# Robotic pool cleaner: product brief

**Who it is for**
- Owners of home pools who are tired of brushing and vacuuming by hand.
- A corded robot that drives itself over the pool, brushes it and filters out the dirt.

**Volume and price**
- 60,000 a year.
- A middle-priced product: cost matters, but it must last for years.

**Cleaning**
- Pools up to 10 × 5 m, 1.5 m deep on average and 5 m at the deepest.
- Floor, walls, waterline and steps, at least three times over in a 2.5 hour cycle.
- At least 12 m³ of water an hour with a clean filter.
- Leaves, sand, and twigs up to 8 mm thick.
- Room for at least 3 litres of dirt, 1 kg when wet.

**Handling**
- At most 500 long, 460 wide and 330 mm high.
- At most 9 kg dry. It sinks by itself and lands right way up.
- Carried by one hand while still half full of water: 150 N.
- Emptied without turning the robot over. The full dirt container is lifted with up to 50 N.
- The owner can clear hair from the pump with a screwdriver.

**Supply**
- Our poolside box gives 29 V and 150 W continuous.
- Our floating cable has two cores, is 11 mm across and 15 m long. People will haul the robot up by it: 150 N.
- The cable can be changed without opening any sealed space.

**Environment and safety**
- Chlorinated or salt water, and sun.
- Electrics to IP68 at 5 m.
- A 12 mm test finger must not reach the pump's blades, in use or while it is being emptied.

**Left open**
- Layout, materials, processes and suppliers.

The designer's answer:

**What the pool asks**

A 10 × 5 m pool, 1.5 m deep, has 50 m² of floor and 45 m² of wall. Three passes are 285 m² in 9,000 s. A brush 268 mm long must therefore travel at 0.12 m/s, before any time lost in turns. The other load cases are 150 N on the handle, 150 N on the cable, 50 N on the basket, and 49 kPa of water on anything dry.

**Decisions**

1. **Tracks, not four wheels.** The chassis floor is 18 mm up and the axles are 330 mm apart. On wheels, the robot would ground on a step edge midway once one end had dropped 36 mm. A track bears along the whole length. The tracks are TPE loops, moulded 1% short so that they need no tensioner.

2. **One drive motor; the pump steers.** Two gear motors would steer by themselves, but the second would add 714 g and take another 131 mm of room in the dry case. Instead, one motor drives the right front wheel. The right track turns the rear axle, whose brush tube carries the drive across to the left track. A 180 g stepper turns the pump's jet sideways.

3. **A ring gear inside the wheel.** A 12-tooth pinion drives 52 internal teeth of module 2.
   - At 110 rpm the wheel turns at 25 rpm, and its 404 mm of track per turn gives 0.17 m/s.
   - A second pinion in the same ring turns the front brush at 110 rpm, so its fins run at about 2.4 times the tracks' speed where they meet the floor.
   - At the waterline I allow a third of the weight out of the water, about 30 N, or 1.9 N m at the wheel. The brush adds 1.3 N m. With losses the pinion needs about 1 N m; the motor is rated at 2 and limited to 3.
   - Rated torque puts 167 N on the teeth. The overhung pinion loads the 608 bearing with about 300 N, against a static rating of about 1.4 kN.

4. **An upright axial pump.** The impeller runs in a 78 mm throat round a 24 mm hub, which leaves 43 cm². At 3,000 rpm an entry pitch of 20 mm gives 1 m/s, or 4.3 l/s. I design for 4 l/s, which is 14.4 m³/h. The estimated torque is 0.21 N m against 0.25 rated.

5. **A turning hood over the pump.** It points the jet left, right or to the rear. The stepper's 0.3 N m becomes 1.2 N m through 12:48 teeth, and a quarter turn takes 4 s. The side nozzle's mouth, 41 × 32 mm inside, gives 3 m/s and about 12 N; I expect some 9 N to be left behind the shell's louvres.

6. **Light in water, but held down.** Foam blocks sit high and a steel bar low. The robot should weigh about 4 N in water.
   - A soft skirt 10 mm above the floor lets twigs pass and adds an estimated 6 N.
   - The rear jet leaves through 10 slots of 26 × 5.2 mm, at 3 m/s. Its 12 N point 48° upward, so about 9 N press the robot down. Twice as many slots would halve speed and force, too little for the waterline.
   - A tighter skirt would hold better, but the side jet must still be able to skid the tracks.

7. **A basket upstream of the pump, lifted out at the top.** A bag underneath would mean turning over a wet robot. Water rises through a flap in the basket's floor and leaves by mesh on four sides. The mesh has 700 cm² open, so 4 l/s passes at only 6 cm/s. Two springs of 28 N press the basket's rim on the lid's duct. Over 224 × 97 mm that holds to about 2.6 kPa; beyond it, the basket counts as full.

8. **One dry case; all else floods.** Motors and board share a glass-filled PP box with one O-ring, squeezed 22%. Four screws and 14 clips close it. Eighteen screws would need 12 mm ears all round, where clips need only a 7 mm rim. The pump motor loses about 20 W. An aluminium flange spreads this over 60 cm² of the 3.5 mm cover, which costs about 39 K and keeps the aluminium out of the pool.

9. **The top trim is the carrying handle.** It is 3.4 mm thick, with the grip screwed under it. Inside the grip, two ribs up to 12 mm deep halve its stress. The front two of its four screws stand in line with the grip and take all of the 150 N to the shell, at least 75 N each.

10. **The cable plugs in.** It has an M20 plug outside the case. A screwed saddle bites it between ribs, so the plug isn't pulled. The hole in the handle recess opens to the front, so no cable is threaded.

**Materials and making**

At 60,000 a year, nearly every piece repays a mould.
- ASA for shell, bands, trim, lid, track covers and impeller cover, which stand in the sun, where ABS ages faster; ABS for chassis and ducts; PP for the basket.
- Acetal for pinions and wheels. HDPE for their bushings: it takes up no water, so the 0.3 mm of play stays.
- TPE for tracks, brush skins, flaps and skirt.
- Brush tubes are sawn from PVC pipe and notched.
- Output shafts are turned from 316 stainless and ground where seal and bearing run.
- The pump flange is die-cast.
- Bought: motors, bearing, seals, O-ring, sealed sockets and plugs, LED strip, reed switch with its magnet, pins, screws.

**Leads**

The board has plugs for supply, light with cover switch, drive, steering, pump and Hall sensors. Leads from the cover are over 200 mm long, so they are plugged in while it lies beside the case.

**Order of assembly**

1. Fit shaft, bearing, seal, board and gear motor in the case. Hang pump and stepper from the cover, close it and test for leaks.
2. Screw the motor unit into the chassis; add drive pinion and front brush.
3. Add basket well, throat, impeller, hood, nozzles and manifold; glue the reed switch on the manifold.
4. Add shell and bands, plug in light, switch and cable, and fit the impeller cover with its magnet.
5. Drop in the basket and pin on the lid.
6. Add front wheels, rear axle, tracks and covers.

**Service**

To reach the impeller: open the lid, lift out the basket, undo two screws, lift out the cable's grommet, slide the cover back and off, and pull a soft cap from the hood's 48 mm pivot.

**Check against the brief**

- Three passes: to be tested. 0.17 m/s × 0.268 m × 9,000 s is 410 m², or 4.3 passes before turns and overlaps.
- Walls, waterline, steps: to be tested. For the front brush to reach the line, only about a ninth of the robot need leave the water: 9 + 4 = 13 N. The jet's 12 N carry 8 N, and the other 5 N hang on tracks pressed by 6 + 9 = 15 N. With 20 rear slots, 9 N would hang on tracks pressed by 10 N. If a third of the robot leaves the water, I expect slip: 30 - 8 = 22 N hang on the same 15 N. The tracks' friction on wet tiles has to be measured; the ninth alone takes 5 / 15 = 0.33.
- 12 m³/h: 14.4 by calculation; to be tested, as having only 10 rear slots costs flow.
- 8 mm twigs: met in thickness, with 10 mm under the skirt and a 20 mm inlet; long ones are to be tested. So are leaves and sand, once the mesh's fineness is chosen.
- 3 litres: met, about 3.4 inside the mesh. The wet kilogram hangs on the basket floor's pins and snap latch, which are to be tested.
- Size: met, 443 × 412 × 297 mm on unbent brush fins, against 500 × 460 × 330.
- 9 kg: met. I aimed at 7.5 kg; the parts add up to an estimated 8.1.
- Sinks upright: to be tested. It displaces an estimated 7.7 litres, so at 7.5 kg it would float. The steel bar is the piece to adjust.
- Handle, 150 N: to be tested. Without ribs, I would expect about 30 MPa in the trim and 3 mm of give. ASA yields at about 45 MPa, and a falling robot can break a foot. The ribs raise the trim's section modulus between the grip's screws from about 100 to 200 mm³, which leaves about 15 MPa.
- Emptying from above: met, as the basket lifts out through the open lid. Basket handle, 50 N: about 19 MPa by calculation; to be tested.
- Hair: missed. A screwdriver gives access to the blades' upper side, but the impeller doesn't pass through the 48 mm pivot, so hair wound under its hub stays there. The roofs of manifold and hood must both be made to come off, so that the 76 mm impeller lifts out. How they are held against the jet's pressure, and how the hood still turns in them, has to be worked out.
- 150 W: not shown yet. Pump 4 A, drive 0.7 A at its 1 N m and steering 0.6 A at 24 V make 127 W, before a few watts for board and light and an estimated 10 W lost in the cable. With pump and drive both at their current limits it would take about 220 W, so the controller slows the pump to hold the motors to 5.5 A in all, or 132 W. With board, light and cable that is some 145 W, too close for estimates: the draw has to be measured at the poolside box, and the 5.5 A lowered if it passes 150 W.
- Cable pull: to be tested. Cable change: met, with plug and saddle both outside the dry case.
- IP68 at 5 m: missed at the pump's shaft. At 3,000 rpm, DIN 3760 lip seals are meant for about 20 kPa, not 49. The pump needs a seal rated for 49 kPa at that speed, such as a face seal; then the whole case is to be tested.
- Test finger: met while the impeller cover is on; the gaps before the blades are under 10 mm. With the cover off for cleaning, the robot must be unplugged. Someone will forget, so a magnet on the cover keeps a potted reed switch closed, 13 mm under it on the manifold. Without the cover the switch opens and blocks the pump's gate driver, whatever the controller does. Its lead shares the light's socket, which has four poles.
- Sun and pool water: life to be tested.
- Price: not costed.

**Weak spots**

- Some 9 N of side jet behind the louvres must skid tracks that carry about 10 N. That is a thin margin for turning, and is to be tested. It stays open: if the tracks don't skid, the louvres must uncover more of the nozzle's mouth before release.
- The suction chamber has no gaskets; I expect about 7% of the flow to bypass the inlet, which leaves 13.4 of the 14.4 m³/h.
- The rear wheel's mould shuts at only 0.7°, so it gets hardened, changeable fingers.

**Next**

The model that follows has neither the removable roofs for clearing hair nor a pump seal fit for 5 m. Working these out comes first, as they hold up its release.

design.py (build123d, millimetres) builds the pieces and their assembly, and ends with product, the parts list, where each made piece names the folder of its shop programs. Its other words: bodies: what moves as one, the first standing still; joins: how the copies of a body hold; joints: a tree, each at 0 in the pose drawn; after: joints that move first; holds_by: the pair that keeps a setting, or hand, or load; stops: copies that meet at the end of a range; couples: gears, screws, belts and cables; rolls: how it runs on the floor; cables: drawn only; order: each copy with the way it comes from, and how far; show: about six seconds of the product at work; comes_out: pulls right out; along: threaded on before the wire is fixed; limbs: a latch, tab or flap that bends as part of its piece; yearly: how many are made in a year; spec: the ratings, loads, sizes and flows of such a product; turn: leaves its place by turning; drives: what moves each axis; tools: tool points with their payload. Part 1 of 4:

FILE: design.py
"""Corded robotic pool cleaner: two tracks on one drive motor, two brushes, a top-loading filter basket and a steering jet.

x runs across to the robot's left, y from the front axle to the rear, z up from the tracks' underside."""

from functools import cache
from math import acos, atan, comb, cos, degrees, hypot, pi, radians, sin, sqrt, tan

from build123d import *


DRAFT = 0.7  # degrees, on walls along a mould's pull
LEAN = tan(radians(DRAFT))
SHUT = 4  # degrees, where a mould's halves shut on each other
ROUND, TUB_ROUND, RIB_ROUND, TIGHT_ROUND = 1.2, 1.6, 0.6, 0.4  # inside corners: half a wall, a quarter at ribs and bosses, less round a seat
SIDES = (1, -1)
BOSS, PILOT, CLEAR = 8, 3.1, 4.3  # boss, pilot and clearance hole of a 3.9 thread-forming screw
SHORT_PILOT, SMALL_PILOT = 2.7, 2.3  # for 3.5 and 2.9 screws
PIN_D, PIN_LONG = 3, 12  # knurled or grooved pins in all hinges

# Tracks and wheels
WHEELBASE = 330
TRACK_TEETH, FRONT_TEETH, REAR_TEETH = 102, 42, 24
TOOTH_PITCH = 9.632  # closes the loop of 102 teeth on this wheelbase
BELT, LUG, TOOTH = 1.6, 5.7, 5.8  # from the pitch line: the belt's faces, the lugs' tips, the teeth's tips
TIGHT = 1.5  # a track is moulded, and drawn, this far inside the wheels' pitch line: they stretch it by 1%, about 24 N in each run
TRACK_IN, TRACK_OUT, TEETH_WIDE = 166, 203, 29
FRONT_R, REAR_R = (n * TOOTH_PITCH / (2 * pi) for n in (FRONT_TEETH, REAR_TEETH))
FRONT_Z, REAR_Z = (r + LUG - TIGHT for r in (FRONT_R, REAR_R))
RAKE = degrees(atan((FRONT_Z - REAR_Z) / WHEELBASE))  # of the line between the axles
AXLES = hypot(WHEELBASE, FRONT_Z - REAR_Z)
COVER_FACE, COVER_WALL, COVER_RIM, COVER_INSET, COVER_SEAT = 206, 2.4, 3.6, 4.4, 12
COVER_POSTS = [(84, 30), (84, -30), (250, 18), (250, -18)]  # along and across the line between the axles
COVER_HOOKS = [(96, -1), (256, 1)]  # along that line, and the way of the barb

# Final drive: two pinions in the ring gear of the right front wheel
MODULE, RING_TEETH, PINION_TEETH, SHIFT, BACKLASH = 2, 52, 12, 0.3, 0.35
CENTRES = MODULE * (RING_TEETH - PINION_TEETH) / 2
DRIVE_ANGLE, BRUSH_ANGLE = 15, 235
DRIVE_Y, DRIVE_Z = CENTRES * cos(radians(DRIVE_ANGLE)), FRONT_Z + CENTRES * sin(radians(DRIVE_ANGLE))
BRUSH_Y, BRUSH_Z = CENTRES * cos(radians(BRUSH_ANGLE)), FRONT_Z + CENTRES * sin(radians(BRUSH_ANGLE))
WHEEL_IN, HUB_END, WHEEL_OUT, WHEEL_FLANGE = 167.5, 190, 201, 3.4
PINION_IN, PINION_WIDE, PINION_POCKET = 170, 18, (5.6, 7.4, 13)  # a pocket's radii and half angle
PINION_BORE, PINION_SEAT = 11.5, 14  # from the inner face to the shaft's end, and to the screw's head
HUB_D, HUB_BUSH_D, HUB_PLAY = 32, 37, 0.3
SLIP = 0.25  # play of a moulded piece in its moulded seat

# Brushes
BRUSH_HALF, TUBE_D, TUBE_BORE, SLEEVE_D, FIN, SLIT = 134, 40, 36, 44.6, 1.8, 1.3
FRONT_FINS, FRONT_SLITS, FRONT_FIN_R, STAGGER = 18, 19, 39.5, 3.6
REAR_FINS, REAR_SLITS, REAR_FIN_R = 14, 10, 44.7  # both brushes' soft fins reach 2.2 past the stretched tracks, and lie over on the floor
STAND = REAR_FIN_R - REAR_Z  # the fins are drawn unbent, so the robot is set on their tips; its weight and suction lay them over, and the tracks carry it
STRETCH = 0.025  # of a brush skin on its tube: a closed sleeve
NOTCH, NOTCH_DEEP = 6, 14  # drive notch in each end of a brush tube
FLOOD_R, FLOOD_WIDE = (14.5, 18.5), 6  # four slots in each plug let the air out of the tubes
PLUG_FLANGE, PLUG_FLANGE_D = 2.2, SLEEVE_D - 1  # of the plugs in the tubes' ends
HOLDER_IN, HOLDER_WIDE, HOLDER_TOP, HOLDER_SCREWS = 138, 15.6, 70, 19
JOURNAL_D, HOLDER_BORE, HEXAGON, BRUSH_HEXAGON = 16, 22, 17, 12

# Shell: rings in planes that rise to the rear with the grooves. Rows: groove number, front, rear, half width, y of the widest place, fullness of the tail
RISE = tan(radians(17))
GROOVE_0, GROOVE_PITCH, GROOVE = 153.5, 7.4, 0.7  # height of the lowest groove over the front axle, pitch, depth
WALL_ROWS = [(-15, -55, 347, 183, 145, 0.87), (-7, -47, 337, 176, 125, 0.86), (0, -41, 325, 169, 108, 0.83), (3, -37, 301, 163, 104, 0.8), (7, -31, 273, 153, 100, 0.76), (12, -25, 264, 143, 96, 0.76), (19, -23, 250, 128, 90, 0.76)]
WALL, BAND_WALL, BAND_GAP = 3.4, 2, 0.15
RIM = [(-30, 282), (-23, 277), (-15, 270), (-3, 260), (14, 250), (32, 241.5), (50, 235.5), (78, 231.5), (101, 234.5), (113, 238), (156, 251), (240, 275.5), (262, 281.5), (290, 288)]  # y, z of the top edge
CHIN = [(-60, 85), (-43, 88), (-34, 94), (-25, 104), (-17, 116), (-9, 127), (2, 138), (10, 142), (20, 142.5)]  # y, z of the lower edge round the nose
HEM = [(20, 142.5), (120, 124), (132, 123), (144, 124), (360, 177)]  # and from there back
BAND_NOSE = [(10, 142), (12, 151), (19, 157)]
BAND_HOOKS, BAND_SLOT = [(86, 158), (190, 188), (262, 208)], 2.3
BAND_SCREW = (172.5, 106, 132)  # its head hides behind the band, 4 over the track's lugs
SHELL_SCREWS = [(62, 144), (226, 153)]  # y, z, under the band
LOUVRES, LOUVRE_HIGH, LOUVRE_TIP = (58, 72, 124, 154), 5.2, 1.6  # y: start, fully open, tapering, end. Two thirds of the side nozzle's mouth are open
BADGE = [(76, 143), (69, 150), (63, 155.5)]  # x, z of the groove round the nose's plain panel
WINDOW_HALF, WINDOW_SILL, GRIP_Z = 87, 229.5, 263
LIGHT_Z, LIGHT_HALF, LIGHT_HIGH, LIGHT_BACK = 108.5, 25, 6.5, -39
CABLE_X, CABLE_Y, CABLE_D, GROMMET_D = 65, -3, 11, 20
GRILLE_SEAM = ((237, 276), (283, 239.5))
GRILLE_LAND = 1
GRILLE_SLOTS, GRILLE_SLOT, JET_RISE = (-14.5, 14.5), (26, 5.2), 48  # the jet presses the robot down inside its wheelbase
HINGE_Y, HINGE_Z, HINGE_X, HINGE_R, LID_OPENS = 316, 252.8, 68, 3.4, 100
LID_STOP = (17.5, 24.5, 5)  # from, to ahead of the hinge, and height over it
HINGE_SILL, HINGE_HALF = 244, 112  # the rear wall is this low behind the band, so that the grille swings clear

# Top: y, height on the centre line, drop at 150 from it
CROWN = [(-30, 284.5, 54), (0, 285, 46), (35, 284, 41), (72, 283, 39), (113, 281, 33), (156, 280, 23), (198, 282, 14.5), (240, 288, 11), (265, 292.5, 11), (290, 294.5, 11)]
HAND_HOLE = (((0, 7), (55, 7), (86, 12), (89, 22), (89, 32)), ((89, 32), (89, 42), (80, 54), (45, 56), (0, 56)))
LID_SEAM, SEAM_LEAN = [(0, 74), (47, 76), (90, 83), (125, 93), (170, 112)], 0.27  # in plan at z 260
CAP_WALL, CAP_PROUD, CAP_GAP, TRIM_PROUD = 2.6, 1.2, 0.35, 1
TRIM_WALL = 3.4  # the top trim is the carrying handle
VENT_Y, VENT = -15, (10.4, 5.6)
LATCH_HALF, LATCH_ROOT, LATCH_OPENS, LATCH_LIP = 47, (70, 273), 8, 268
LID_RIBS, BEAD_HIGH = (11, 33), 1.4
TRIM_SCREWS = [(100, 0, 244), (137, 56, 228)]  # x, y, underside of the shell's cup; the first stands at the handle's end
GRIP_SCREWS, LATCH_SCREWS, GRILLE_SCREWS = (70, -7), (20, 86), (86, 252, 269)
GRIP_SEAT = GRIP_Z + 7  # where the top trim's bosses stand on the grip
DUCT_SCREWS = [(50, 150, 266), (50, 246, 274)]

# Chassis
FLOOR_Z, TUB_WALL, TUB_HALF, TUB_REAR, TUB_CORNER = 18, 3, 157.5, 317, 56
FLOOR_TOP = FLOOR_Z + TUB_WALL
PLATE_X, PLATE_FACE, PLATE_R, PLATE_RIM, ROOF_Z = 155.8, 159, 61.2, 168.8, 76.5
FORK_X, FORK_OUT, FORK_BUSH_D, FORK_JOURNAL, COLLAR_X = 145, 164, 27, 22, 144.6
FRONT_TUNNEL, REAR_TUNNEL = 40.5, 48
TUB_RIB_PITCH, FLANGE_RISE = 6.8, 19
INLET_Y, INLET_LONG, INLET_WIDE, INLET_TOP = 200, 140, 20, 50
SKIRT_GAP = 10
SKIRT_SCREWS = [(x, y) for x in (-100, 0, 100) for y in (174, 226)]
DRAIN_X, DRAIN_PLUGS, DRAIN_PLUG_Y = [-72 + 24 * i for i in range(7)], (-72, -24, 24, 72), 307.5
BAY_DRAINS = [(x, y) for x in (-40, 40) for y in (30, 134)]
WEIGHT, WEIGHT_Y, WEIGHT_Z, WEIGHT_SCREWS = (120, 20, 6), 255, 31.5, 50

# Motor unit
CASE_X, CASE_Y, CASE_Z, CASE_WALL, CASE_CORNER = (-138, 106), (12.5, 131), (42, 128), 3.2, 20
CASE_FLANGE, CASE_RIM, CASE_TOP, CORD = 7, 4.2, 131.5, 3
RIM_MID = (CASE_TOP + CASE_Z[1] - CASE_RIM) / 2
CLIPS_X, CLIPS_Y = [-102 + 43 * i for i in range(5)], ((70, 97), (50, 94))  # 14 clips and four screws share the O-ring's 900 N
CLIP_HALF, CLIP_BACK, TONGUE_HALF, TONGUE_BARB = 12, 3, 3, (12.6, 0.4)  # the barb's distance from the rim's edge, and its height
CORNER_SCREW_R, CORNER_EAR = 28.5, 12
CASE_LEGS = [(x, y) for x in (-105, 80) for y in (50, 112)]
GEARBOX_X, SNOUT_END, SNOUT_D = -107, -162, 28
SHAFT_D, SHAFT_FLAT, SQUARE, SHAFT_LONG, SOCKET_D, SOCKET_LONG = 8, 7, 6, 71, 16, 23
SOCKET_DEEP, SET_SCREW_AT, FLAT_LONG, RUN_OUT, END_TAP = 19, 11, 12, 8, 8
SEAL_D, SEAL_W, SEAT_D, SEAT_DEEP, SEAT_LEAD = 22, 7, 21.96, 15.2, 1.2
GEARBOX_D, GEARBOX_LONG, CAN_LONG, ENCODER_LONG, GEARBOX_PCD = 42, 50, 67, 14, 32
PUMP_D, PUMP_LONG, STEPPER_D, STEPPER_LONG = 57, 66, 42, 32
BRACKET, BRACKET_Z, BRACKET_SCREWS = 3, 53, (-120.5, 12)
CRADLE_X, CRADLE_RIB, CRADLE_WEB, CRADLE_PLAY = -32.5, 2.6, 20, 0.2  # under the gear motor's can, near its centre of mass
KNEE_DEEP, KNEE_TOP = 14, 113  # the cradle's rib runs out up the rear wall, which the water presses on it
KEEPER_LONG, KEEPER_GAP = 14, 1  # over the can; the gap lets the cover sag in 5 m of water
COVER_RIB_X, COVER_RIB_DEEP = 34, 12  # under the cover, on both sides of the pump
PUMP_Y, PUMP_FACE, PUMP_HOLES = 95, 117, 47.14  # NEMA 23 flange
FLANGE_PLATE, FLANGE_HALF, FLANGE_AHEAD, FLANGE_PILOT, SPIGOT_D = 2.6, 30.2, 74, 24, 28
FLANGE_SCREWS, FLANGE_BOSS = (17, 33), 7  # near the pump flange's front end, in blind bosses on the cover
BOARD, BOARD_AT, BOARD_HOLES = (92, 58, 1.6), (-82.5, 94, 55), (42, 25)
PLUGS = {"supply": (27, -21), "drive": (6, -23), "steering": (-13, -23), "light": (-29, -23), "pump": (39, -6), "halls": (39, 12)}  # on the board
SUPPLY_AT, LIGHT_AT, SOCKET_HIGH, PLUG_AXIS, PLUG_LONG = (-108, 42), (74, 31), 12, 23, 40  # the sockets on the cover
CABLE_WAY, CLAMP_FROM, CLAMP_SCREWS, CLAMP_BITE, SADDLE_HALF = -15, 75, 12.5, 0.6, 8  # the cable's heading from its plug, and its clamp

# Pump and steering jet
THROAT_D, THROAT_Z, TRAY_Z, MANIFOLD_TOP = 78, (152, 184), 165, 226
IMPELLER_Z, IMPELLER_HUB, BLADES, BLADE_SWEEP = (154, 174), 24, 3, 100
BLADE_PITCH = (20, 28)  # a turn, at entry and exit: 4 litres a second at 3000 rpm take 0.21 N m
THROAT_LEGS = [(-78, 108), (78, 108), (0, 33)]
LEG_Z, DUCTING = 144, 2.2
DIVERTER_D, DIVERTER_TEETH, STEER_ANGLE = 89, 48, -30
STEER_CENTRES = MODULE * (DIVERTER_TEETH + PINION_TEETH) / 2
STEER_X, STEER_Y = STEER_CENTRES * cos(radians(STEER_ANGLE)), PUMP_Y + STEER_CENTRES * sin(radians(STEER_ANGLE))
STEER_FACE, STEER_EARS = 103, 27
NOZZLE_X = 111.2
PORT_HALF, ARM_END, RISER_HALF, RISER_Y = 26, 112, 27, (124, 158)
MANIFOLD_SCREWS, COVER_SCREWS, DECK_Z, DECK_END = (62, 133), (100, 92), 244.4, 110
EAR_SCREWS, EAR_HALF, EAR_THICK, EAR_BOSS = (86, 56), 6, 3, 13  # ahead of the manifold's arms: the jet's pressure lifts it with up to 90 N
ARM_STOP_Y, ARM_STOP = PUMP_Y + PORT_HALF + DUCTING + 0.3, (20, 2, 4)  # on the tray, behind each arm's end
RECESS_WEBS, GUSSET_TOP, WEB_FOOT = (20, 52), 266, MANIFOLD_TOP + 1  # the inner webs stop on the manifold's roof when a hand presses on the recess
HATCH_D, COLLAR_D = 48, 52.4  # the way to the impeller through the diverter's pivot
SWITCH_AT, SWITCH, MAGNET = (95, 73.4), (20, 10, 8), (20, 10, 5)  # a reed switch on the manifold, beside the way of the sliding recess, and its magnet on the deck
RISER_BARS, INTAKE_VANES = (-16.8, -5.6, 5.6, 16.8), [11.8 * (i - 4) for i in range(9)]  # gaps under 10 keep a finger from the impeller

# Suction chamber: the tub behind its bulkhead, the basket well on it, and the intake under the pump
WELL_HALF, WELL_Y, WELL_MOUTH = 131, (145, 290), (117.8, 159.8, 278.6)  # the mouth's half width, front and rear
MOUTH_CORNER = 8  # the suction bends the well's rim about these corners
BULKHEAD_Y, INTAKE_Z, INTAKE_R, INTAKE_HALF = 146, 135, 45.5, 58
INTAKE_END, LIP_FACE, LIP_DEEP = BULKHEAD_Y + 4, BULKHEAD_Y + 1.4, 7  # a lip under the intake's mouth, 0.4 behind the bulkhead's upper edge
WELL_LEGS, WELL_FOOT = (98, 303), 100
STOP_X, STOP_PAD = HINGE_X + 2.7, 189.5
FLOAT_X, FLOAT_Y, FLOAT_TOP, FLOAT_PEGS = (132.5, 153), (150, 245), 222, (175, 220)  # high up, so that the robot lands on its tracks

# Basket
BASKET_HALF, BASKET_Y, BASKET_Z, BASKET_WALL = 115, (172, 275), (44, 244), 2.4
BAIL_Z, FLOOR_HINGE, COLLAR_TOP, FLAP_PEGS = 236.5, (168, 44), 74, (-50, 0, 50)
BASKET_MID, BASKET_DRAFT, BASKET_RIBS = sum(BASKET_Y) / 2, 0.6, (26, 82)
PANEL_Z, PANEL_WIDE, PANEL_NARROW, WIDE_BAYS, NARROW_BAYS, MESH = (70, 220), 196, 72, 4, 2, 0.5
PANEL_DEEP, PANEL_INSIDE, PANEL_LAP = 10, 5.6, 4  # a grid's depth, how much of it stands inside the wall, and its flange's width
SPRING_AT, SPRING_Z, SEAT_GAP = (86, BASKET_MID), (FLOOR_TOP, 41.5), 0.3
SPRING_WIRE, SPRING_D, SPRING_COILS, SPRING_FREE = 1.2, 13.2, 5, 34  # 28 N each, under the basket's middle: they hold its rim shut to 2.6 kPa; then it lands on the chassis' seats, and the pump's current reports it full
DUCT_Z, DUCT_HALF, BASKET_GATE = BASKET_Z[1], 66, (0, BASKET_Y[1] - 3.15)


def curve(table, at, column=1):
    """The value at `at` on a smooth curve through the table's rows that never overshoots them."""
    xs, ys = [r[0] for r in table], [r[column] for r in table]
    rates = [(b - a) / (q - p) for a, b, p, q in zip(ys, ys[1:], xs, xs[1:])]
    slopes = [rates[0], *(2 * p * q / (p + q) if p * q > 0 else 0 for p, q in zip(rates, rates[1:])), rates[-1]]
    k = max([0] + [i for i in range(len(xs) - 1) if xs[i] <= at])
    h = xs[k + 1] - xs[k]
    t = min(max((at - xs[k]) / h, 0), 1)
    return (1 + 2 * t) * (1 - t) ** 2 * ys[k] + t * (1 - t) ** 2 * h * slopes[k] + t * t * (3 - 2 * t) * ys[k + 1] + t * t * (t - 1) * h * slopes[k + 1]


def between(table, at):
    """The row at `at`, on straight lines between the table's rows."""
    k = max([0] + [i for i in range(len(table) - 1) if table[i][0] <= at])
    t = (at - table[k][0]) / (table[k + 1][0] - table[k][0])
    return [a + (b - a) * t for a, b in zip(table[k][1:], table[k + 1][1:])]


def bezier(poles, t):
    n = len(poles) - 1
    return sum((Vector(p) * (comb(n, i) * t**i * (1 - t) ** (n - i)) for i, p in enumerate(poles)), Vector())


def polar(r, angle, centre=(0, 0)):
    return (centre[0] + r * cos(radians(angle)), centre[1] + r * sin(radians(angle)))


def wire(*runs):
    """A closed outline. A pair of numbers is a corner; a list of three is an arc, a longer list a spline."""
    runs = [[Vector(p) for p in r] if isinstance(r, list) else [Vector(r)] for r in runs]
    edges = []
    for run, following in zip(runs, runs[1:] + runs[:1]):
        if len(run) > 1:
            edges.append(Edge.make_three_point_arc(*run) if len(run) == 3 else Edge.make_spline(run))
        if (run[-1] - following[0]).length > 1e-6:
            edges.append(Edge.make_line(run[-1], following[0]))
    return Wire(edges)


def prism(outline, z0, z1, on=Plane.XY):
    """The outline pushed from z0 to z1, without draft."""
    return Solid.extrude(on.offset(z0) * Face(outline), on.z_dir * (z1 - z0))


def taper(outlines, heights, on=Plane.XY):
    """Straight flanks from each outline to the next."""
    return Solid.make_loft([on.offset(z) * w for w, z in zip(outlines, heights)], ruled=True)


def drafted(corners, z0, z1, r=0, on=Plane.XY, draft=DRAFT):
    """A polygon with corner radius r at z0, narrowing toward z1."""
    way = 1 if z1 > z0 else -1
    face = Face(wire(*[(x, y * way) for x, y in corners]))
    face = face if face.normal_at().Z > 0 else Face(wire(*[(x, y * way) for x, y in corners[::-1]]))
    face = face.fillet_2d(r, face.vertices()) if r else face
    return Solid.extrude_taper(face, (0, 0, abs(z1 - z0)), draft).moved(on.location * Pos(0, 0, z0) * Rot(90 - 90 * way, 0, 0))


def rib(x0, x1, y0, y1, z0, z1, r=0, on=Plane.XY, draft=DRAFT):
    """A block of these sizes at z0, narrowing toward z1."""
    return drafted([(x0, y0), (x1, y0), (x1, y1), (x0, y1)], z0, z1, r, on, draft)


def box(x0, x1, y0, y1, z0, z1, on=Plane.XY):
    return prism(wire((x0, y0), (x1, y0), (x1, y1), (x0, y1)), z0, z1, on)


def peg(d, z0, z1, at=(0, 0), on=Plane.XY, draft=DRAFT):
    """A round post or core pin, d across at z0, narrowing toward z1."""
    root, high = Plane(on.from_local_coords((*at, z0)), x_dir=on.x_dir, z_dir=on.z_dir * (z1 - z0)), abs(z1 - z0)
    return Solid.make_cone(d / 2, d / 2 - high * tan(radians(draft)), high, root) if draft else Solid.make_cylinder(d / 2, high, root)


def rod(d, z0, z1, at=(0, 0), on=Plane.XY):
    return peg(d, z0, z1, at, on, 0)


def pilot(z0, z1, at=(0, 0), on=Plane.XY, d=PILOT):
    """The cored hole of a thread-forming screw that enters at z0."""
    return peg(d + 0.1, z0 - (0.5 if z1 > z0 else -0.5), z1, at, on, 0.6)


def turned(*runs):
    """An outline of (radius, height), turned about z."""
    return Solid.revolve(Plane.XZ * Face(wire(*runs)), 360, Axis.Z)


def eased(shape, r, end=-1, axis=Axis.Z):
    """The shape with the edges of its last face along the axis rounded, or of its first (end 0)."""
    return shape.fillet(r, shape.faces().sort_by(axis)[end].edges())


def inside_corners(part, where):
    """The part's sharp inside edges whose middle meets the condition."""
    normals, corners = {}, []
    for face in part.faces():
        for edge in face.edges():
            if where(edge @ 0.5):
                normal = face.normal_at(edge @ 0.5)
                if normals.setdefault(edge, normal).cross(normal).dot(edge % 0.5) > 0.5:
                    corners.append(edge)
    return corners


def level(*heights):
    return lambda p: any(abs(p.Z - z) < 0.01 for z in heights)


def both(*shapes):
    """The shapes, and their mirror images on the other side."""
    return [*shapes, *(s.mirror(Plane.YZ) for s in shapes)]


def rounded(x0, x1, y0, y1, r):
    return wire(*([polar(r, a + b, c) for b in (0, 45, 90)] for a, c in ((0, (x1 - r, y1 - r)), (90, (x0 + r, y1 - r)), (180, (x0 + r, y0 + r)), (270, (x1 - r, y0 + r)))))


def strip(points, wide):
    """The outline of a narrow band along a curve through the points."""
    line = Edge.make_spline([Vector(p) for p in points])
    left, right = ([line.position_at(i / 16) + line.tangent_at(i / 16).cross(Vector(0, 0, s * wide / 2)) for i in range(17)] for s in SIDES)
    return wire(left, right[::-1])


def hook(long, wide, root, barb=0.6, nose=4):
    """A snap arm up z. Its barb points along x, and catches at the height `long`."""
    thin = root - 2 * (long + nose) * LEAN
    outline = wire((-root, 0), (0, 0), (-long * LEAN, long), (barb - long * LEAN, long), (barb - long * LEAN, long + 0.8), (-(root - thin) / 2 - 0.3, long + nose), (-(root + thin) / 2, long + nose))
    return prism(outline, -wide, wide, Plane.XZ) & rib(-wide, wide, -wide / 2, wide / 2, -0.1, long + nose + 1)


ALONG_Y = Plane((0, 0, 0), x_dir=(-1, 0, 0), z_dir=(0, 1, 0))  # sketch across -x and z, pushed along +y


# The skin: side wall


def quarters(k, inset=0.0, fades=False):
    """Poles of the front and rear quarter of the ring at groove number k. A groove that fades has no depth at the nose."""
    front, rear, half, wide, full = between(WALL_ROWS, k)
    nose, front, rear, half = front + 1.05 * inset * (not fades), front + 1.05 * inset, rear - 1.1 * inset, half - inset
    ahead, behind = wide - front, rear - wide
    fore = [(0, nose), (0.7 * half, nose), (half, front + 0.05 * ahead), (half, front + 0.42 * ahead), (half, wide)]
    aft = [(half, wide), (half, rear - 0.45 * behind), (full * half, rear - 0.03 * behind), ((full + 0.14) * half, rear - 0.014 * half), (0, rear)]
    return [[(x, y, GROOVE_0 + GROOVE_PITCH * k + RISE * y) for x, y in poles] for poles in (fore, aft)]


def ring(k, inset=0.0, fades=False):
    left = quarters(k, inset, fades)
    right = [[(-x, y, z) for x, y, z in poles[::-1]] for poles in left[::-1]]
    return Wire([Edge.make_bezier(*poles) for poles in left + right])


def groove_at(y, z):
    return (z - RISE * y - GROOVE_0) / GROOVE_PITCH


def groove_z(k, y):
    return GROOVE_0 + GROOVE_PITCH * k + RISE * y


def wall_x(y, z, inset=0.0):
    """The half width of the wall at y, z."""
    fore, aft = quarters(groove_at(y, z), inset)
    poles, low, high = fore if y < fore[-1][1] else aft, 0, 1
    for _ in range(24):
        low, high = ((low + high) / 2, high) if bezier(poles, (low + high) / 2).Y < y else (low, (low + high) / 2)
    return bezier(poles, low).X


@cache
def wall(inset=0.0):
    """All that lies inside the side wall, less the inset."""
    return Solid.make_loft([ring(row[0], inset) for row in WALL_ROWS], ruled=True)


@cache
def grooved_wall():
    step = GROOVE / GROOVE_PITCH
    rings = [ring(row[0]) for row in WALL_ROWS[:2]]
    for k in range(18):
        rings += [ring(k - step), ring(k, GROOVE, k < 2), ring(k + step)]
    return Solid.make_loft(rings + [ring(WALL_ROWS[-1][0])], ruled=True)


def rim_line(drop=0.0):
    return [(y, curve(RIM, y) - drop) for y in (*range(-30, 10, 5), *range(10, 130, 10), *range(130, 291, 20))]


def hem_line(lift=0.0):
    return [[(y, curve(CHIN, y) + lift) for y in range(-60, 21, 4)], *((y, z + lift) for y, z in HEM[1:])]


def above_rim(drop=0.0):
    return prism(wire((-120, RIM[0][1] - drop), rim_line(drop), (420, RIM[-1][1] - drop), (420, 400), (-120, 400)), -260, 260, Plane.YZ)


def below_hem(lift=0.0):
    return prism(wire((-120, CHIN[0][1] + lift), *hem_line(lift), (420, HEM[-1][1] + lift), (420, 0), (-120, 0)), -260, 260, Plane.YZ)


def behind_seam(grow=0.0):
    """The room of the rear grille: behind the slanted seam and above the band."""
    (y0, z0), (y1, z1) = GRILLE_SEAM
    slope, floor = (z1 - z0) / (y1 - y0), 1.6 - grow
    knee = (z0 - grow * 1.3 - slope * y0 - groove_z(0, 0) - floor) / (RISE - slope)
    return prism(wire((y0 - 60, z0 - grow * 1.3 - 60 * slope), (knee, groove_z(0, knee) + floor), (420, groove_z(0, 420) + floor), (420, 400), (y0 - 60, 400)), -260, 260, Plane.YZ)


def scoop_outline(angle, grow=0.0):
    """Half width, rear and height of the handle recess, from its floor (0) to its brim (90)."""
    s, c = sin(radians(angle)), cos(radians(angle))
    return WINDOW_HALF - 24 + 24 * s**0.62 + grow * s, 14 + 42 * s + grow * s, WINDOW_SILL + 46 * (1 - c) - grow * c


def seat_x(y, z):
    """The flat under a screw that holds the shell to the chassis."""
    return round(wall_x(y, z + 4) - 3.4, 1)


def light_outline(grow=0.0):
    half, end, mid = LIGHT_HALF + grow, LIGHT_HIGH / 2 - 1 + grow, LIGHT_HIGH / 2 + grow
    return wire([(-half, LIGHT_Z - end), (0, LIGHT_Z - mid), (half, LIGHT_Z - end)], [(half, LIGHT_Z + end), (0, LIGHT_Z + mid), (-half, LIGHT_Z + end)])


@cache
def shell_openings(stock=0.0):
    """What the slides form: louvres, screw seats, slots for the band's hooks, handle window and light slot. Each louvre opens a groove downward."""
    cuts = []
    for k in range(1, 7):
        start, full, fall, end = (y + 2 * (k - 3) for y in LOUVRES)
        head, sill = (lambda y: groove_z(k, y) + 0.4), ((start, LOUVRE_TIP), (full, LOUVRE_HIGH), (fall, LOUVRE_HIGH), (end, LOUVRE_TIP))
        slot = lambda g: wire(*((y, head(y) - high + g + stock) for y, high in sill), (end, head(end) - g), (start, head(start) - g))
        mouth = wall_x(100, groove_z(k - 1, 100)) + 0.5
        cuts.append(taper([slot(0), slot(0.2)], [mouth, mouth - 12], Plane.YZ))
    for y, z in SHELL_SCREWS:
        cuts += [rib(y - 6, y + 6, z - 5.5, z + 30, seat_x(y, z) + 9, seat_x(y, z), 2, Plane.YZ), rod(CLEAR, seat_x(y, z) - 4, 190, (y, z), Plane.YZ)]
    cuts += [rib(y - 8.6, y + 5, z - 0.15, z + BAND_SLOT, wall_x(y, z) + 6, wall_x(y, z) - 7, 0, Plane.YZ) for y, z in BAND_HOOKS]
    cuts.append(rib(BAND_SCREW[1] - 6.5, BAND_SCREW[1] + 6.5, 115, BAND_SCREW[2] + 12, 184, 166, 1.5, Plane.YZ))
    side = [(half + 0.3, z - 0.3) for half, _, z in (scoop_outline(a) for a in (5, 14, 24, 36, 50, 62))]
    corner = [(side[-1][0], side[-1][1]), (WINDOW_HALF - 2.6, GRIP_Z - 4.5), (WINDOW_HALF - 6.5, GRIP_Z - 1.8)]  # rounds the window under the grip
    flank = lambda s, g: [[(s * (x + g * (i > 0)), z - g * (i == 0)) for i, (x, z) in enumerate(side)], [(s * (x + g), z + g * i / 2) for i, (x, z) in enumerate(corner)], *((s * (WINDOW_HALF + x + g), z - g) for x, z in ((-6.5, GRIP_Z + 0.3), (0.2, GRIP_Z - 0.2), (0.2, 300)))]
    edge = lambda g: wire([(-side[0][0], side[0][1] - g), (0, WINDOW_SILL - 0.5 - g), (side[0][0], side[0][1] - g)], *flank(1, g), *(run[::-1] if isinstance(run, list) else run for run in flank(-1, g)[::-1]))
    return [*both(*cuts), taper([edge(0.4), edge(0)], [-32, -4], ALONG_Y), prism(light_outline(0.1), -52, -38, ALONG_Y)]


def nose_seams():
    """The seams beside the cable, and the outline of the nose's panel: the lowest groove bends up into the third, and the second ends on it."""
    on = lambda k, *ts: [(p.X, p.Z) for p in (bezier(quarters(k)[0], t) for t in ts)]
    lines = [[*on(0, 0.35, 0.28, 0.215), *BADGE, *on(2, 0.125, 0.1)], on(1, 0.35, 0.26, 0.17)]
    return [*both(*(prism(strip(line, 1), 15, 50, Plane.XZ) for line in lines)), *(box(x - 0.4, x + 0.4, -40, 0, 213, 236) for x in (45.5, 81))]


def hinge_lug(x0, x1):
    """One cheek of a lid hinge, on a gusset inside the shell's rear wall."""
    y, z, foot = HINGE_Y, HINGE_Z, HINGE_SILL - 7
    outline = wire((y + 5.8, foot), (y + 7.4, foot), (y + 7, HINGE_SILL - 0.8), [polar(HINGE_R, a, (y, z)) for a in (15, 115, 215)])
    return prism(outline, x0 - 1, x1 + 1, Plane.YZ) & rib(x0, x1, y - 20, y + 20, foot - 0.2, z + 6)


def trim_cups():
    return both(*(peg(9.2, z + 24, z + 2.5, (x, y)) for x, y, z in TRIM_SCREWS))


def make_upper_shell(drilled=True, stock=0.0):
    with BuildPart() as shell:
        add(grooved_wall())
        inner = Solid.make_loft([ring(k, WALL) for k in (-15, -7, 0, *(i + 0.2 for i in range(7)), 7, 12, 19)], ruled=True)  # a ring between each two louvres
        room = inner.cut(*both(*(rib(seat_x(y, z) - 2.5, 200, y - 8.5, y + 8.5, z + 45, z - 30, 2) for y, z in SHELL_SCREWS)))
        cups = both(*(peg(13.4, z + 24, z, (x, y)) for x, y, z in TRIM_SCREWS))  # for the top trim's screws
        ledge = above_rim(WALL).cut(box(-92, 92, -200, 500, 0, 500), box(-300, 300, 228, 500, 0, 500), wall(WALL + 8))
        add(room.cut(ledge, *cups), mode=Mode.SUBTRACT)
        add([above_rim(), below_hem(), behind_seam(0.5)], mode=Mode.SUBTRACT)
        add(shell_openings(stock), mode=Mode.SUBTRACT)
        add([seam - wall(GROOVE + 0.1) for seam in nose_seams()], mode=Mode.SUBTRACT)
        add(rib(-HINGE_HALF, HINGE_HALF, 290, 340, 270, HINGE_SILL), mode=Mode.SUBTRACT)
        add(both(hinge_lug(HINGE_X - 6.2, HINGE_X - 2.25), hinge_lug(HINGE_X + 2.25, HINGE_X + 6.2)))
        add([*trim_cups(), *both(*(rod(CLEAR, z - 1, z + 4, (x, y)) for x, y, z in TRIM_SCREWS))], mode=Mode.SUBTRACT)
        if drilled:
            add(both(rod(PIN_D - 0.1, HINGE_X - 9, HINGE_X + 9, (HINGE_Y, HINGE_Z), Plane.YZ)), mode=Mode.SUBTRACT)
    return shell.part


def band_hook_places():
    """Each hook stands in the band's wall, points inward and has its barb below."""
    return [(Plane((wall_x(y, z + 1) + 1.2, y, z), x_dir=(0, 0, -1), z_dir=(-1, 0, 0)), wall_x(y, z + 1) + 1.3 - wall_x(y + 4 * (1 if y > 130 else -1), z, WALL)) for y, z in BAND_HOOKS]


def band_outline(grow):
    top = lambda y: (y, groove_z(0, y) - 1.3 + grow)
    nose = [(y - grow, z + grow * (i - 1)) for i, (y, z) in enumerate(BAND_NOSE)]
    return wire(nose[::-1], *((y, z - grow - 0.3) for y, z in HEM), top(HEM[-1][0]), top(40))


@cache
def make_left_band():
    x, y, z = BAND_SCREW
    with BuildPart() as band:
        add(wall(-BAND_GAP - BAND_WALL))
        add(wall(-BAND_GAP), mode=Mode.SUBTRACT)
        add(taper([band_outline(1), band_outline(-1)], [0.15, 190], Plane.YZ), mode=Mode.INTERSECT)
        add([hook(long, 8, 1.4, 0.55, 3).moved(place.location) for place, long in band_hook_places()])
        add([rib(a - 8.2, a - 5.6, b + 0.05, b + BAND_SLOT - 0.2, wall_x(a - 7, b + 1) + 1.2, wall_x(a - 7, b + 1) - 3, 0, Plane.YZ) for a, b in BAND_HOOKS])  # tongues that keep the hooks caught
        add(rib(y - 3.7, y + 3.7, z, z + 11, wall_x(y, z + 11) + 1.7, x - 3.2, 1, Plane.YZ))
        add(pilot(z, z + 8.5, (x, y), d=SMALL_PILOT), mode=Mode.SUBTRACT)
    return band.part


def make_right_band():
    with BuildPart() as band:
        add(make_left_band().mirror(Plane.YZ))
    return band.part


@cache
def grille_slots():
    """The lower and upper half of each slot. They rise with the jet; the lower opens inward, the upper outward, and they meet on a leaning face."""
    halves, (wide, high) = [], GRILLE_SLOT
    for k in range(1, 6):
        tail = [bezier(quarters(k)[1], 0.8 + i / 1000) for i in range(201)]
        for x in GRILLE_SLOTS:
            on_wall = min(tail, key=lambda p: abs(p.X - abs(x)))
            plane = Plane((x, on_wall.Y, on_wall.Z), x_dir=(-1, 0, 0), z_dir=(0, *polar(1, JET_RISE))).offset(-1.55)
            slot, (_, y, z) = box(-wide, wide, -high / 2, high / 2, -4.5, 4.5, plane), plane.origin
            flanks = lambda s: wire(*((x + a * (wide / 2 + 6 * b * s * LEAN), y + 6 * b) for a, b in ((-1, -1), (1, -1), (1, 1), (-1, 1))))
            halves.append([slot & prism(flanks(s), z, z + 8 * s).rotate(Axis(plane.origin, (1, 0, 0)), -SHUT) for s in (-1, 1)])
    return halves


def hinge_rooms():
    """Room in the grille for the hinges, and the pins' way in."""
    return both(rib(HINGE_X - 6.8, HINGE_X + 6.8, 240, 270, 336, HINGE_Y - 6, 0, ALONG_Y), box(HINGE_X, 140, HINGE_Y - 2, 340, 240, 270))


def grille_land(grow=0.0):
    """Takes the feather off the grille's upper edge, under the lid."""
    left = [rim_point(1.2 + 0.04 * i, WALL - grow, GRILLE_LAND) for i in range(21)]
    return prism(wire([*left, *((-p.X, p.Y) for p in left[-2::-1])]), 250, 300) & above_rim(GRILLE_LAND + 1)


def make_rear_grille(drilled=True):
    x, y, z = GRILLE_SCREWS
    with BuildPart() as grille:
        add(grooved_wall() & behind_seam())
        add(wall(WALL) - both(rib(-x - 7, 7 - x, z - 3.06, z + 0.56, y + 46, y - 4.6, 0, ALONG_Y)), mode=Mode.SUBTRACT)
        add([above_rim(), grille_land(), *(half for slot in grille_slots() for half in slot)], mode=Mode.SUBTRACT)
        add(hinge_rooms(), mode=Mode.SUBTRACT)
        if drilled:
            add(both(rod(CLEAR, z - 4, z + 1, (x, y))), mode=Mode.SUBTRACT)
    return grille.part


def make_light_bar():
    with BuildPart() as lens:
        add(taper([light_outline(-0.13), light_outline(0.05)], [-52, -38], ALONG_Y) & wall(-0.3))
        add(box(-LIGHT_HALF - 5, LIGHT_HALF + 5, -50, -38, LIGHT_Z - 5.5, LIGHT_Z + 5.5) & wall(WALL + 0.08))  # flange inside the nose
        add([box(-40, 40, LIGHT_BACK, 0, 90, 130), box(2 - LIGHT_HALF, LIGHT_HALF - 2, LIGHT_BACK - 2, 0, LIGHT_Z - 1.3, LIGHT_Z + 1.3)], mode=Mode.SUBTRACT)
    return lens.part


# The skin: top


def crown(x, y):
    return curve(CROWN, y) - curve(CROWN, y, 2) * (abs(x) / 150) ** 3.2


def rim_point(u, inset=-CAP_PROUD, drop=0.0):
    """The cap's outer edge, or a line inside and under it: u runs from 0 at the nose over 1 at the side to 2 at the tail."""
    k = 7
    for _ in range(12):
        p = bezier(quarters(k, inset)[u > 1], u - (u > 1))
        k = groove_at(p.Y, curve(RIM, p.Y) - drop)
    return Vector(p.X, p.Y)


def cap_line(u, depth, lift):
    """Poles of the cap's surface, `depth` under its outside, on the straight line from the outer edge to the hand hole."""
    side, u = (-1, -u) if u < 0 else (-1, 4 - u) if u > 2 else (1, u)
    hole = lambda v: bezier(HAND_HOLE[v > 1], v - (v > 1))
    p, q = rim_point(u), hole(u)
    way, long = (q - p).normalized(), (q - p).length
    a, b = (1 / way.cross((f(min(u + 0.01, 2)) - f(max(u - 0.01, 0))).normalized()).length for f in (rim_point, hole))

    def at(d, z=None, sink=0.0):
        x, y, _ = p + way * d
        steep = hypot(1, crown(x + 0.5, y) - crown(x - 0.5, y), crown(x, y + 0.5) - crown(x, y - 0.5))
        return Vector(side * x, y, crown(x, y) + lift - sink - depth * steep if z is None else z)

    edge = curve(RIM, (p + way * depth * a).Y) + CAP_GAP
    first, last = (8 + depth / 2) * a, long - (6 + depth / 2) * b
    lip = crown(q.X, q.Y) + lift - 8
    rise = at((2.2 + depth * 0.8) * a)
    return [at(depth * a, edge), at((depth + 0.3) * a, edge + 0.6 * (rise.Z - edge)), rise, *(at(first + (last - first) * i / 9) for i in range(10)), at(long - (1.8 + depth * 0.8) * b), at(long - (depth + 0.3) * b, lip + 0.6 * (8 - depth)), at(long - depth * b, lip)]


def cap_edge(poles):
    return Edge.make_bspline(poles, [0] * 3 + list(range(len(poles) - 2)) + [len(poles) - 3] * 3, 3)


LID_SECTOR = ([0.86 + 0.057 * i for i in range(41)], 0)
TRIM_SECTOR = ([-1.76 + 0.08 * i for i in range(45)], TRIM_PROUD)


def cap(sector, thick=CAP_WALL):
    """The domed top between its outer edge and the hand hole, with both edges rolled down."""
    sections = []
    for u in sector[0]:
        outer, inner = cap_line(u, 0, sector[1]), cap_line(u, thick, sector[1])
        sections.append(Wire([cap_edge(outer), Edge.make_line(outer[-1], inner[-1]), cap_edge(inner[::-1]), Edge.make_line(inner[0], outer[0])]))
    return Solid.make_loft(sections)


def under_cap(sector, depth, reach=4, draft=0):
    """All that lies more than `depth` under the cap's outside, out to `reach` beyond its edge; its flanks spread by the draft."""
    sections = []
    for u in sector[0]:
        poles = cap_line(u, depth, sector[1])
        poles[0].Z, poles[-1].Z = cap_line(u, 0, sector[1])[0].Z + 0.4, poles[-1].Z + 0.4
        out = Vector(poles[0].X - poles[-1].X, poles[0].Y - poles[-1].Y).normalized()
        near, far = poles[-1] - out * (depth + 3), poles[0] + out * reach
        foot = lambda p, way: Vector(p.X, p.Y, 170) + way * (p.Z - 170) * tan(radians(draft))
        corners = [poles[-1], near, foot(near, -out), foot(far, out), far, poles[0]]
        sections.append(Wire([cap_edge(poles), *(Edge.make_line(p, q) for p, q in zip(corners, corners[1:]))]))
    return Solid.make_loft(sections)


def behind_lid_seam(shift):
    """The lid's side of the seam, which leans forward so that the lid swings clear."""
    line = [(-x, y + shift) for x, y in LID_SEAM[:0:-1]] + [(x, y + shift) for x, y in LID_SEAM]
    return Solid.extrude(Face(wire(line, (170, 400), (-170, 400))).moved(Pos(0, SEAM_LEAN * 60, 200)), (0, -SEAM_LEAN * 120, 120))


def hanging_bosses(sector, places):
    """Screw bosses that hang from the cap, and their holes."""
    roof = under_cap(sector, CAP_WALL / 2)
    places = [(s * x, y, z, crown(x, y) + sector[1]) for x, y, z in places for s in SIDES]
    return [peg(BOSS - 0.4, top + 6, z, (x, y)) & roof for x, y, z, top in places], [pilot(z, top - 2.2 - 0.02 * abs(x), (x, y), d=SHORT_PILOT) for x, y, z, top in places]

def make_lid():
    bosses, holes = hanging_bosses(LID_SECTOR, [*DUCT_SCREWS, GRILLE_SCREWS, (*LATCH_SCREWS, LATCH_ROOT[1] - 2)])
    with BuildPart() as lid:
        add(cap(LID_SECTOR))
        add(both(*(prism(wire(*((y, crown(x, y) + z) for y, z in ((62, -1), (62, 1.2), (94, -0.2), (94, -1)))), x - 1, x + 1, Plane.YZ) & rib(x - 0.8, x + 0.8, 60, 96, 278, 288, draft=2) for x in LID_RIBS)))  # for the thumb, behind the latch
        add(behind_lid_seam(0.4), mode=Mode.INTERSECT)
        add(bosses)
        add(holes, mode=Mode.SUBTRACT)
    return lid.part


def seam_bead():
    """A low ridge on the top trim along the lid's seam. It runs out before the rolled edge."""
    sections = []
    for x, high in ((LATCH_HALF - 3, 1), (65, 1), (85, 1), (105, 1), (122, 1), (134, 0.9), (142, -0.5)):
        y = curve(LID_SEAM, x) + SEAM_LEAN * (260 - crown(x, curve(LID_SEAM, x))) - 5.2
        arch = [(y + a, crown(x, y + a) + TRIM_PROUD + z) for a, z in ((-5, -1.3), (0, high * BEAD_HIGH), (4.4, -1.3))]
        sections.append(Plane.YZ.offset(x) * wire(arch))
    return Solid.make_loft(sections)


def handle_ribs():
    """Two ribs under the top trim, inside the open grip. The rear one runs on to the bosses that carry the robot."""
    seat, end = GRIP_SEAT + 0.8, GRIP_SEAT - 1.2
    grip_room = prism(wire((-88, 250), (-88, end), (-77, seat), (77, seat), (88, end), (88, 250)), -60, 60, ALONG_Y)
    roof = under_cap(TRIM_SECTOR, CAP_WALL / 2)
    return [rib(-x, x, y - 1.4, y + 1.4, 290, 264).cut(grip_room) & roof for x, y in ((101, -3), (87.5, -11))]


def make_top_trim():
    bosses, holes = hanging_bosses(TRIM_SECTOR, [*((x, y, z + 2.5) for x, y, z in TRIM_SCREWS), (*GRIP_SCREWS, GRIP_SEAT)])
    with BuildPart() as trim:
        add([cap(TRIM_SECTOR, TRIM_WALL), *both(seam_bead())])
        add([behind_lid_seam(-0.4), rib(-LATCH_HALF - 0.9, LATCH_HALF + 0.9, 40, 120, 300, 260)], mode=Mode.SUBTRACT)
        add(rib(-VENT[0] / 2, VENT[0] / 2, VENT_Y - VENT[1] / 2, VENT_Y + VENT[1] / 2, 290, crown(0, VENT_Y) + TRIM_PROUD - 4, 2.6, draft=8), mode=Mode.SUBTRACT)  # lets the air out of the handle
        add(bosses)
        fillet(inside_corners(trim.part, lambda p: hypot(abs(p.X) - TRIM_SCREWS[0][0], p.Y - TRIM_SCREWS[0][1]) < BOSS / 2), ROUND)  # these two bosses carry the robot
        add(handle_ribs())
        add(holes, mode=Mode.SUBTRACT)
    return trim.part


def grip_arch(lift):
    return prism(wire([(-100, GRIP_Z - 1.2 + lift), (0, GRIP_Z + 3.5 + lift), (100, GRIP_Z - 1.2 + lift)], (100, 200), (-100, 200)), -60, 60, ALONG_Y)


def make_handle_grip():
    x, y = GRIP_SCREWS
    nose = lambda g: [(s * p.X, p.Y) for s, t in ((-1, 0.3), (-1, 0.2), (-1, 0.1), (1, 0), (1, 0.1), (1, 0.2), (1, 0.3)) for p in [bezier(quarters(17, g)[0], t)]]
    pocket = lambda g: wire(nose(g), (90, 3.4 - g), (-90, 3.4 - g))
    with BuildPart() as grip:
        add(wall() & rib(-WINDOW_HALF + 0.2, WINDOW_HALF - 0.2, -50, 3.6, GRIP_Z - 3, 290))
        add([grip_arch(0), above_rim() & box(-100, 100, -60, -14, 200, 300)], mode=Mode.SUBTRACT)
        fillet(grip.faces().sort_by(Axis.Z)[0].edges().filter_by(lambda edge: edge.center().Y < -15), 3)
        add(prism(wire([(-100, GRIP_Z + 2), (0, GRIP_Z + 13), (100, GRIP_Z + 2)], (100, 320), (-100, 320)), -14.5, 60, ALONG_Y), mode=Mode.SUBTRACT)
        add(taper([pocket(2.6), pocket(2.1)], [GRIP_Z - 2, 292]) & rib(-WINDOW_HALF + 2.2, WINDOW_HALF - 2.2, -60, 20, 292, GRIP_Z - 2) - grip_arch(2.4), mode=Mode.SUBTRACT)
        fillet(inside_corners(grip.part, lambda p: p.Z < GRIP_Z + 6.5 and abs(p.X) < WINDOW_HALF - 2.4), ROUND)
        add(both(peg(13, GRIP_Z + 2.5, GRIP_SEAT, (x, y))))
        add(both(peg(8.4, GRIP_Z, GRIP_SEAT - DUCTING, (x, y)), rod(CLEAR, GRIP_Z, 290, (x, y))), mode=Mode.SUBTRACT)
    return grip.part


def scoop(grow):
    """The room of the handle recess, open to the front and the top."""
    sections = []
    for angle in (5, 14, 24, 36, 50, 64, 77, 88):
        half, rear, z = scoop_outline(angle, grow)
        sections.append(Plane.XY.offset(z) * Wire([Edge.make_bspline([(half, -60), (half, -20), (half, rear - 34), (half - 2, rear - 6), (half - 36, rear), (0, rear), (36 - half, rear), (2 - half, rear - 6), (-half, rear - 34), (-half, -20), (-half, -60)], [0, 0, 0, *range(9), 8, 8, 8], 3), Edge.make_line((-half, -60), (half, -60))]))
    return Solid.make_loft(sections)


def cable_dish(grow=0.0):
    return peg(35 + 2 * grow, WINDOW_SILL + 22, WINDOW_SILL - 0.8 - grow, (CABLE_X, CABLE_Y), draft=6)


def above_brim(drop=0.0):
    """All over the handle recess's brim, which slides under the grip and the top trim's lip."""
    line = [(x, z - drop) for x, z in ((-100, GRIP_Z + 2), (0, GRIP_Z + 11), (100, GRIP_Z + 2))]
    return prism(wire(line, (200, line[0][1]), (200, 320), (-200, 320), (-200, line[0][1])), -200, 200, ALONG_Y) + rib(-200, 200, -200, 7 + drop, 300, GRIP_Z - 0.4 - drop, draft=SHUT)


def keeper_window():
    """Under the barb of the latch's keeper."""
    return rib(-12.2, 12.2, LATCH_ROOT[0] - 4, LATCH_ROOT[0] + 1.2, DECK_Z - 1, 256, draft=SHUT)


def make_impeller_cover():
    """The handle recess, and a deck over the pump. With the lid open, the basket out and two screws undone, it slides back over the well and lifts off."""
    catch, deck, top = LATCH_ROOT[0] - 2.8, scoop_outline(90, 2.6)[1], DECK_Z + DUCTING
    with BuildPart() as cover:
        add([scoop(DUCTING), cable_dish(DUCTING)])
        with BuildSketch(Plane.XY.offset(DECK_Z)):
            Polygon((-96, deck + 2.1), (96, deck + 2.1), (108, deck + 12), (108, DECK_END), (-108, DECK_END), (-108, deck + 12), align=None)
        extrude(amount=DUCTING)
        add([rib(-94, 94, y - 0.9, y + 0.9, top - 1, top + 7) for y in (catch + 14, DECK_END - 8)])
        gusset = wire((deck, top - 2), (DECK_END - 8, top - 2), (DECK_END - 8, top + 6), (deck, GUSSET_TOP))
        add(both(*(prism(gusset, a - 2, a + 2, Plane.YZ) & rib(a - 1, a + 1, 0, DECK_END, DECK_Z, 277) for a in RECESS_WEBS)))  # they carry the webs over the deck to both its ribs
        add([rib(-14, 14, catch + 2.4, catch + 5.2, top - 1, 259), *both(rib(11.5, 14, catch + 3, catch + 14, top - 1, top + 7))])  # keeper of the lid's latch
        fillet(inside_corners(cover.part, lambda p: level(top)(p) and p.Y > catch), ROUND)
        web = lambda foot: wire((20, DECK_Z - 8), (52, foot), (deck + 2.3, foot), (deck + 2.6, DECK_Z + 1), (deck + 2.5, top - 0.2), (deck + 1.8, top + 2), (deck - 0.1, 276), (20, 276))
        add(both(*(prism(web(foot), a - 2, a + 2, Plane.YZ) & rib(a - 1.5, a + 1.5, 0, 99, 277, 220) for a, foot in zip(RECESS_WEBS, (WEB_FOOT, DECK_Z - 8)))))  # from the recess to the deck
        add([scoop(0), above_brim()], mode=Mode.SUBTRACT)
        add(wall(WALL + 0.4), mode=Mode.INTERSECT)
        add(prism(wire((catch, 256), (catch + 3, 256), (catch + 3, 259), (catch + 2, 259), (catch, 256.8)), -11, 11, Plane.YZ))
        add([keeper_window() & box(-15, 15, 0, catch + 2.4, DECK_Z - 1, top + 1), *both(rod(CLEAR, DECK_Z - 1, top + 1, COVER_SCREWS))], mode=Mode.SUBTRACT)
        add([cable_dish(), rod(GROMMET_D, 220, 240, (CABLE_X, CABLE_Y)), rib(CABLE_X - 6.2, CABLE_X + 6.2, -40, CABLE_Y, 245, 220)], mode=Mode.SUBTRACT)  # open to the front, so that no cable is threaded
    return cover.part


def latch_button(inset):
    """The button at the back of the hand hole, less the inset."""
    edge = lambda g: wire([(-LATCH_HALF + g, 50.5 + g), (0, 52 + g), (LATCH_HALF - g, 50.5 + g)], (LATCH_HALF - g, 66 - g), (-LATCH_HALF + g, 66 - g))
    top = crown(0, 60) + TRIM_PROUD - inset
    return taper([edge(g + inset * (1 - g / 7)) for g in (0, 0.25, 0.9, 2, 3.8)], [LATCH_ROOT[1] + 2.4 - inset / 4, top - 4.6, top - 2.4, top - 1, top - 0.2])


def lid_latch_taper():
    """The latch's arm narrows with the cavity's steel that reaches its barb."""
    return rib(-10, 10, 50, LATCH_ROOT[0] + 5, LATCH_ROOT[1], 250, draft=SHUT)


def make_lid_latch():
    root_y, root_z = LATCH_ROOT
    x, y = LATCH_SCREWS
    arm = root_y - 6.2
    with BuildPart() as latch:
        add(latch_button(0))
        add(latch_button(2.2), mode=Mode.SUBTRACT)
        lip = lambda half, g: wire([(-half, 50.6 + g), (0, 52.1 + g), (half, 50.6 + g)], [(half, 52.6 - g), (0, 54.1 - g), (-half, 52.6 - g)])
        add(taper([lip(LATCH_HALF - 0.1, 0), lip(LATCH_HALF - 3, 0.2)], [root_z + 2.6, LATCH_LIP]))  # the fingers lift it by this lip
        add(box(-30, 30, arm, 66, root_z - 0.8, root_z + 3))
        add(both(box(11, 21, 65, root_y + 7, root_z - 0.8, root_z + 0.8)))  # two straps that bend
        add([box(-30, 30, root_y + 6, root_y + 8, root_z - 4.2, root_z + 0.8), box(-30, 30, root_y + 7, y + 7, root_z - 4.2, root_z - 2)])
        barbed = wire((arm, root_z), (arm + 2.5, root_z), (arm + 2.8, 255.6), (arm + 5, 255.6), (arm + 5, 254.9), (arm + 2, 251), (arm + 0.3, 251))
        add(prism(barbed, -11, 11, Plane.YZ) & lid_latch_taper())
        add(both(rod(CLEAR, 260, 280, (x, y))), mode=Mode.SUBTRACT)
    return latch.part


# Tracks, wheels and brushes


def track_point(tooth, along, out):
    """y, z of the point `along` from that tooth, counted from under the front axle, and `out` outside the moulded pitch line."""
    front_r, rear_r, front_wrap, rear_wrap = FRONT_R - TIGHT, REAR_R - TIGHT, 180 + 2 * RAKE, 180 - 2 * RAKE
    long = 2 * WHEELBASE + front_r * radians(front_wrap) + rear_r * radians(rear_wrap)
    s = (tooth * long / TRACK_TEETH + along - TIGHT) % long
    if s <= WHEELBASE:
        return (s, LUG - out)
    if (s := s - WHEELBASE) <= rear_r * radians(rear_wrap):
        return polar(rear_r + out, degrees(s / rear_r) - 90, (WHEELBASE, REAR_Z))
    if (s := s - rear_r * radians(rear_wrap)) <= WHEELBASE:
        return polar(s, rear_wrap, polar(rear_r + out, rear_wrap - 90, (WHEELBASE, REAR_Z)))
    return polar(front_r + out, rear_wrap - 90 + degrees((s - WHEELBASE) / front_r), (0, FRONT_Z))


def loop(out):
    """The track's outline, `out` outside its moulded pitch line."""
    top = 90 - 2 * RAKE
    return wire([polar(REAR_R - TIGHT + out, a, (WHEELBASE, REAR_Z)) for a in (-90, 0, top)], [polar(FRONT_R - TIGHT + out, a, (0, FRONT_Z)) for a in (top, 180, 270)])


def make_track():
    half = (TRACK_OUT - TRACK_IN) / 2
    lug = [(-4.2, BELT - 0.5), (-2.4, BELT + 1.2), (-1.4, LUG), (1.4, LUG), (2.4, BELT + 1.2), (4.2, BELT - 0.5)]
    tooth = [(-2.6, 0.5 - BELT), (-1.6, -TOOTH), (1.6, -TOOTH), (2.6, 0.5 - BELT)]
    bar = lambda i, outline: wire(*(track_point(i, s, out) for s, out in outline))
    with BuildPart() as track:
        add([prism(loop(BELT), -half, half, Plane.YZ), *(prism(bar(i, lug), -half, half, Plane.YZ) for i in range(0, TRACK_TEETH, 2))])
        add(taper([loop(BELT + 0.4), loop(LUG + 0.4), loop(LUG + 0.4), loop(BELT + 0.4)], [-half - 0.1, 3.5 - half, half - 3.5, half + 0.1], Plane.YZ), mode=Mode.INTERSECT)  # the lugs' ends are bevelled
        add(prism(loop(-BELT), -half, half, Plane.YZ), mode=Mode.SUBTRACT)
        add([prism(bar(i, tooth), -TEETH_WIDE / 2, TEETH_WIDE / 2, Plane.YZ) for i in range(TRACK_TEETH)])
    return track.part


def teardrop(inset):
    """The track cover's outline about the front axle, x toward the rear axle."""
    top = 90 - RAKE
    return wire([polar(REAR_R - inset, a, (AXLES, 0)) for a in (-top, 0, top)], [polar(FRONT_R - inset, a) for a in (top, 180, -top)])


def tub_x(z):
    return TUB_HALF + (z - FLOOR_Z) * LEAN


def on_axles(along, across=0):
    """y, z of a place given along and across the line between the axles."""
    return polar(across, 90 - RAKE, polar(along, -RAKE, (0, FRONT_Z)))


def cover_hook_places():
    return [(Pos(along, 0, 1) * Rot(0, 0, 90 - 90 * way), COVER_FACE - 0.9 - tub_x(on_axles(along)[1]) + TUB_WALL) for along, way in COVER_HOOKS]


def make_track_cover():
    """Its outer face lies on z = 0, and its posts point up."""
    with BuildPart() as cover:
        add(Solid.make_loft([Plane.XY.offset(z) * teardrop(COVER_INSET + g) for g, z in ((6, 0), (2, 0.7), (0.4, 2), (0, COVER_RIM))], ruled=True))
        add(taper([teardrop(COVER_INSET + 5), teardrop(COVER_INSET + 2.2)], [COVER_WALL, COVER_RIM + 0.1]), mode=Mode.SUBTRACT)
        add([rib(76, 268, y - 0.8, y + 0.8, 2, 8) for y in (-11, 11)])
        add([peg(9.4, 2, 27, at) for at in COVER_POSTS])
        add([rib(-6.7, 6.7, -0.8, 0.8, 2, COVER_SEAT).moved(Pos(*at) * Rot(0, 0, a)) for at in COVER_POSTS for a in (45, 135)])  # shoulders on the sockets' ends
        add([peg(6, 27.5, COVER_WALL, at) for at in COVER_POSTS], mode=Mode.SUBTRACT)
        add([rib(x - 4, x + 4, s * 5.9, s * 7.9, 2, COVER_FACE - HUB_END - 2.8) for x in (0, AXLES) for s in SIDES])  # pressed in, its ends stop beside the wheels' screws, clear of their rims
        add([rib(-4, 2, -6, 6, 0.5, 3.6).moved(place) for place, _ in cover_hook_places()])  # feet of the hooks
        add([hook(long, 10, 3.2, 0.8).moved(place) for place, long in cover_hook_places()])
    return cover.part
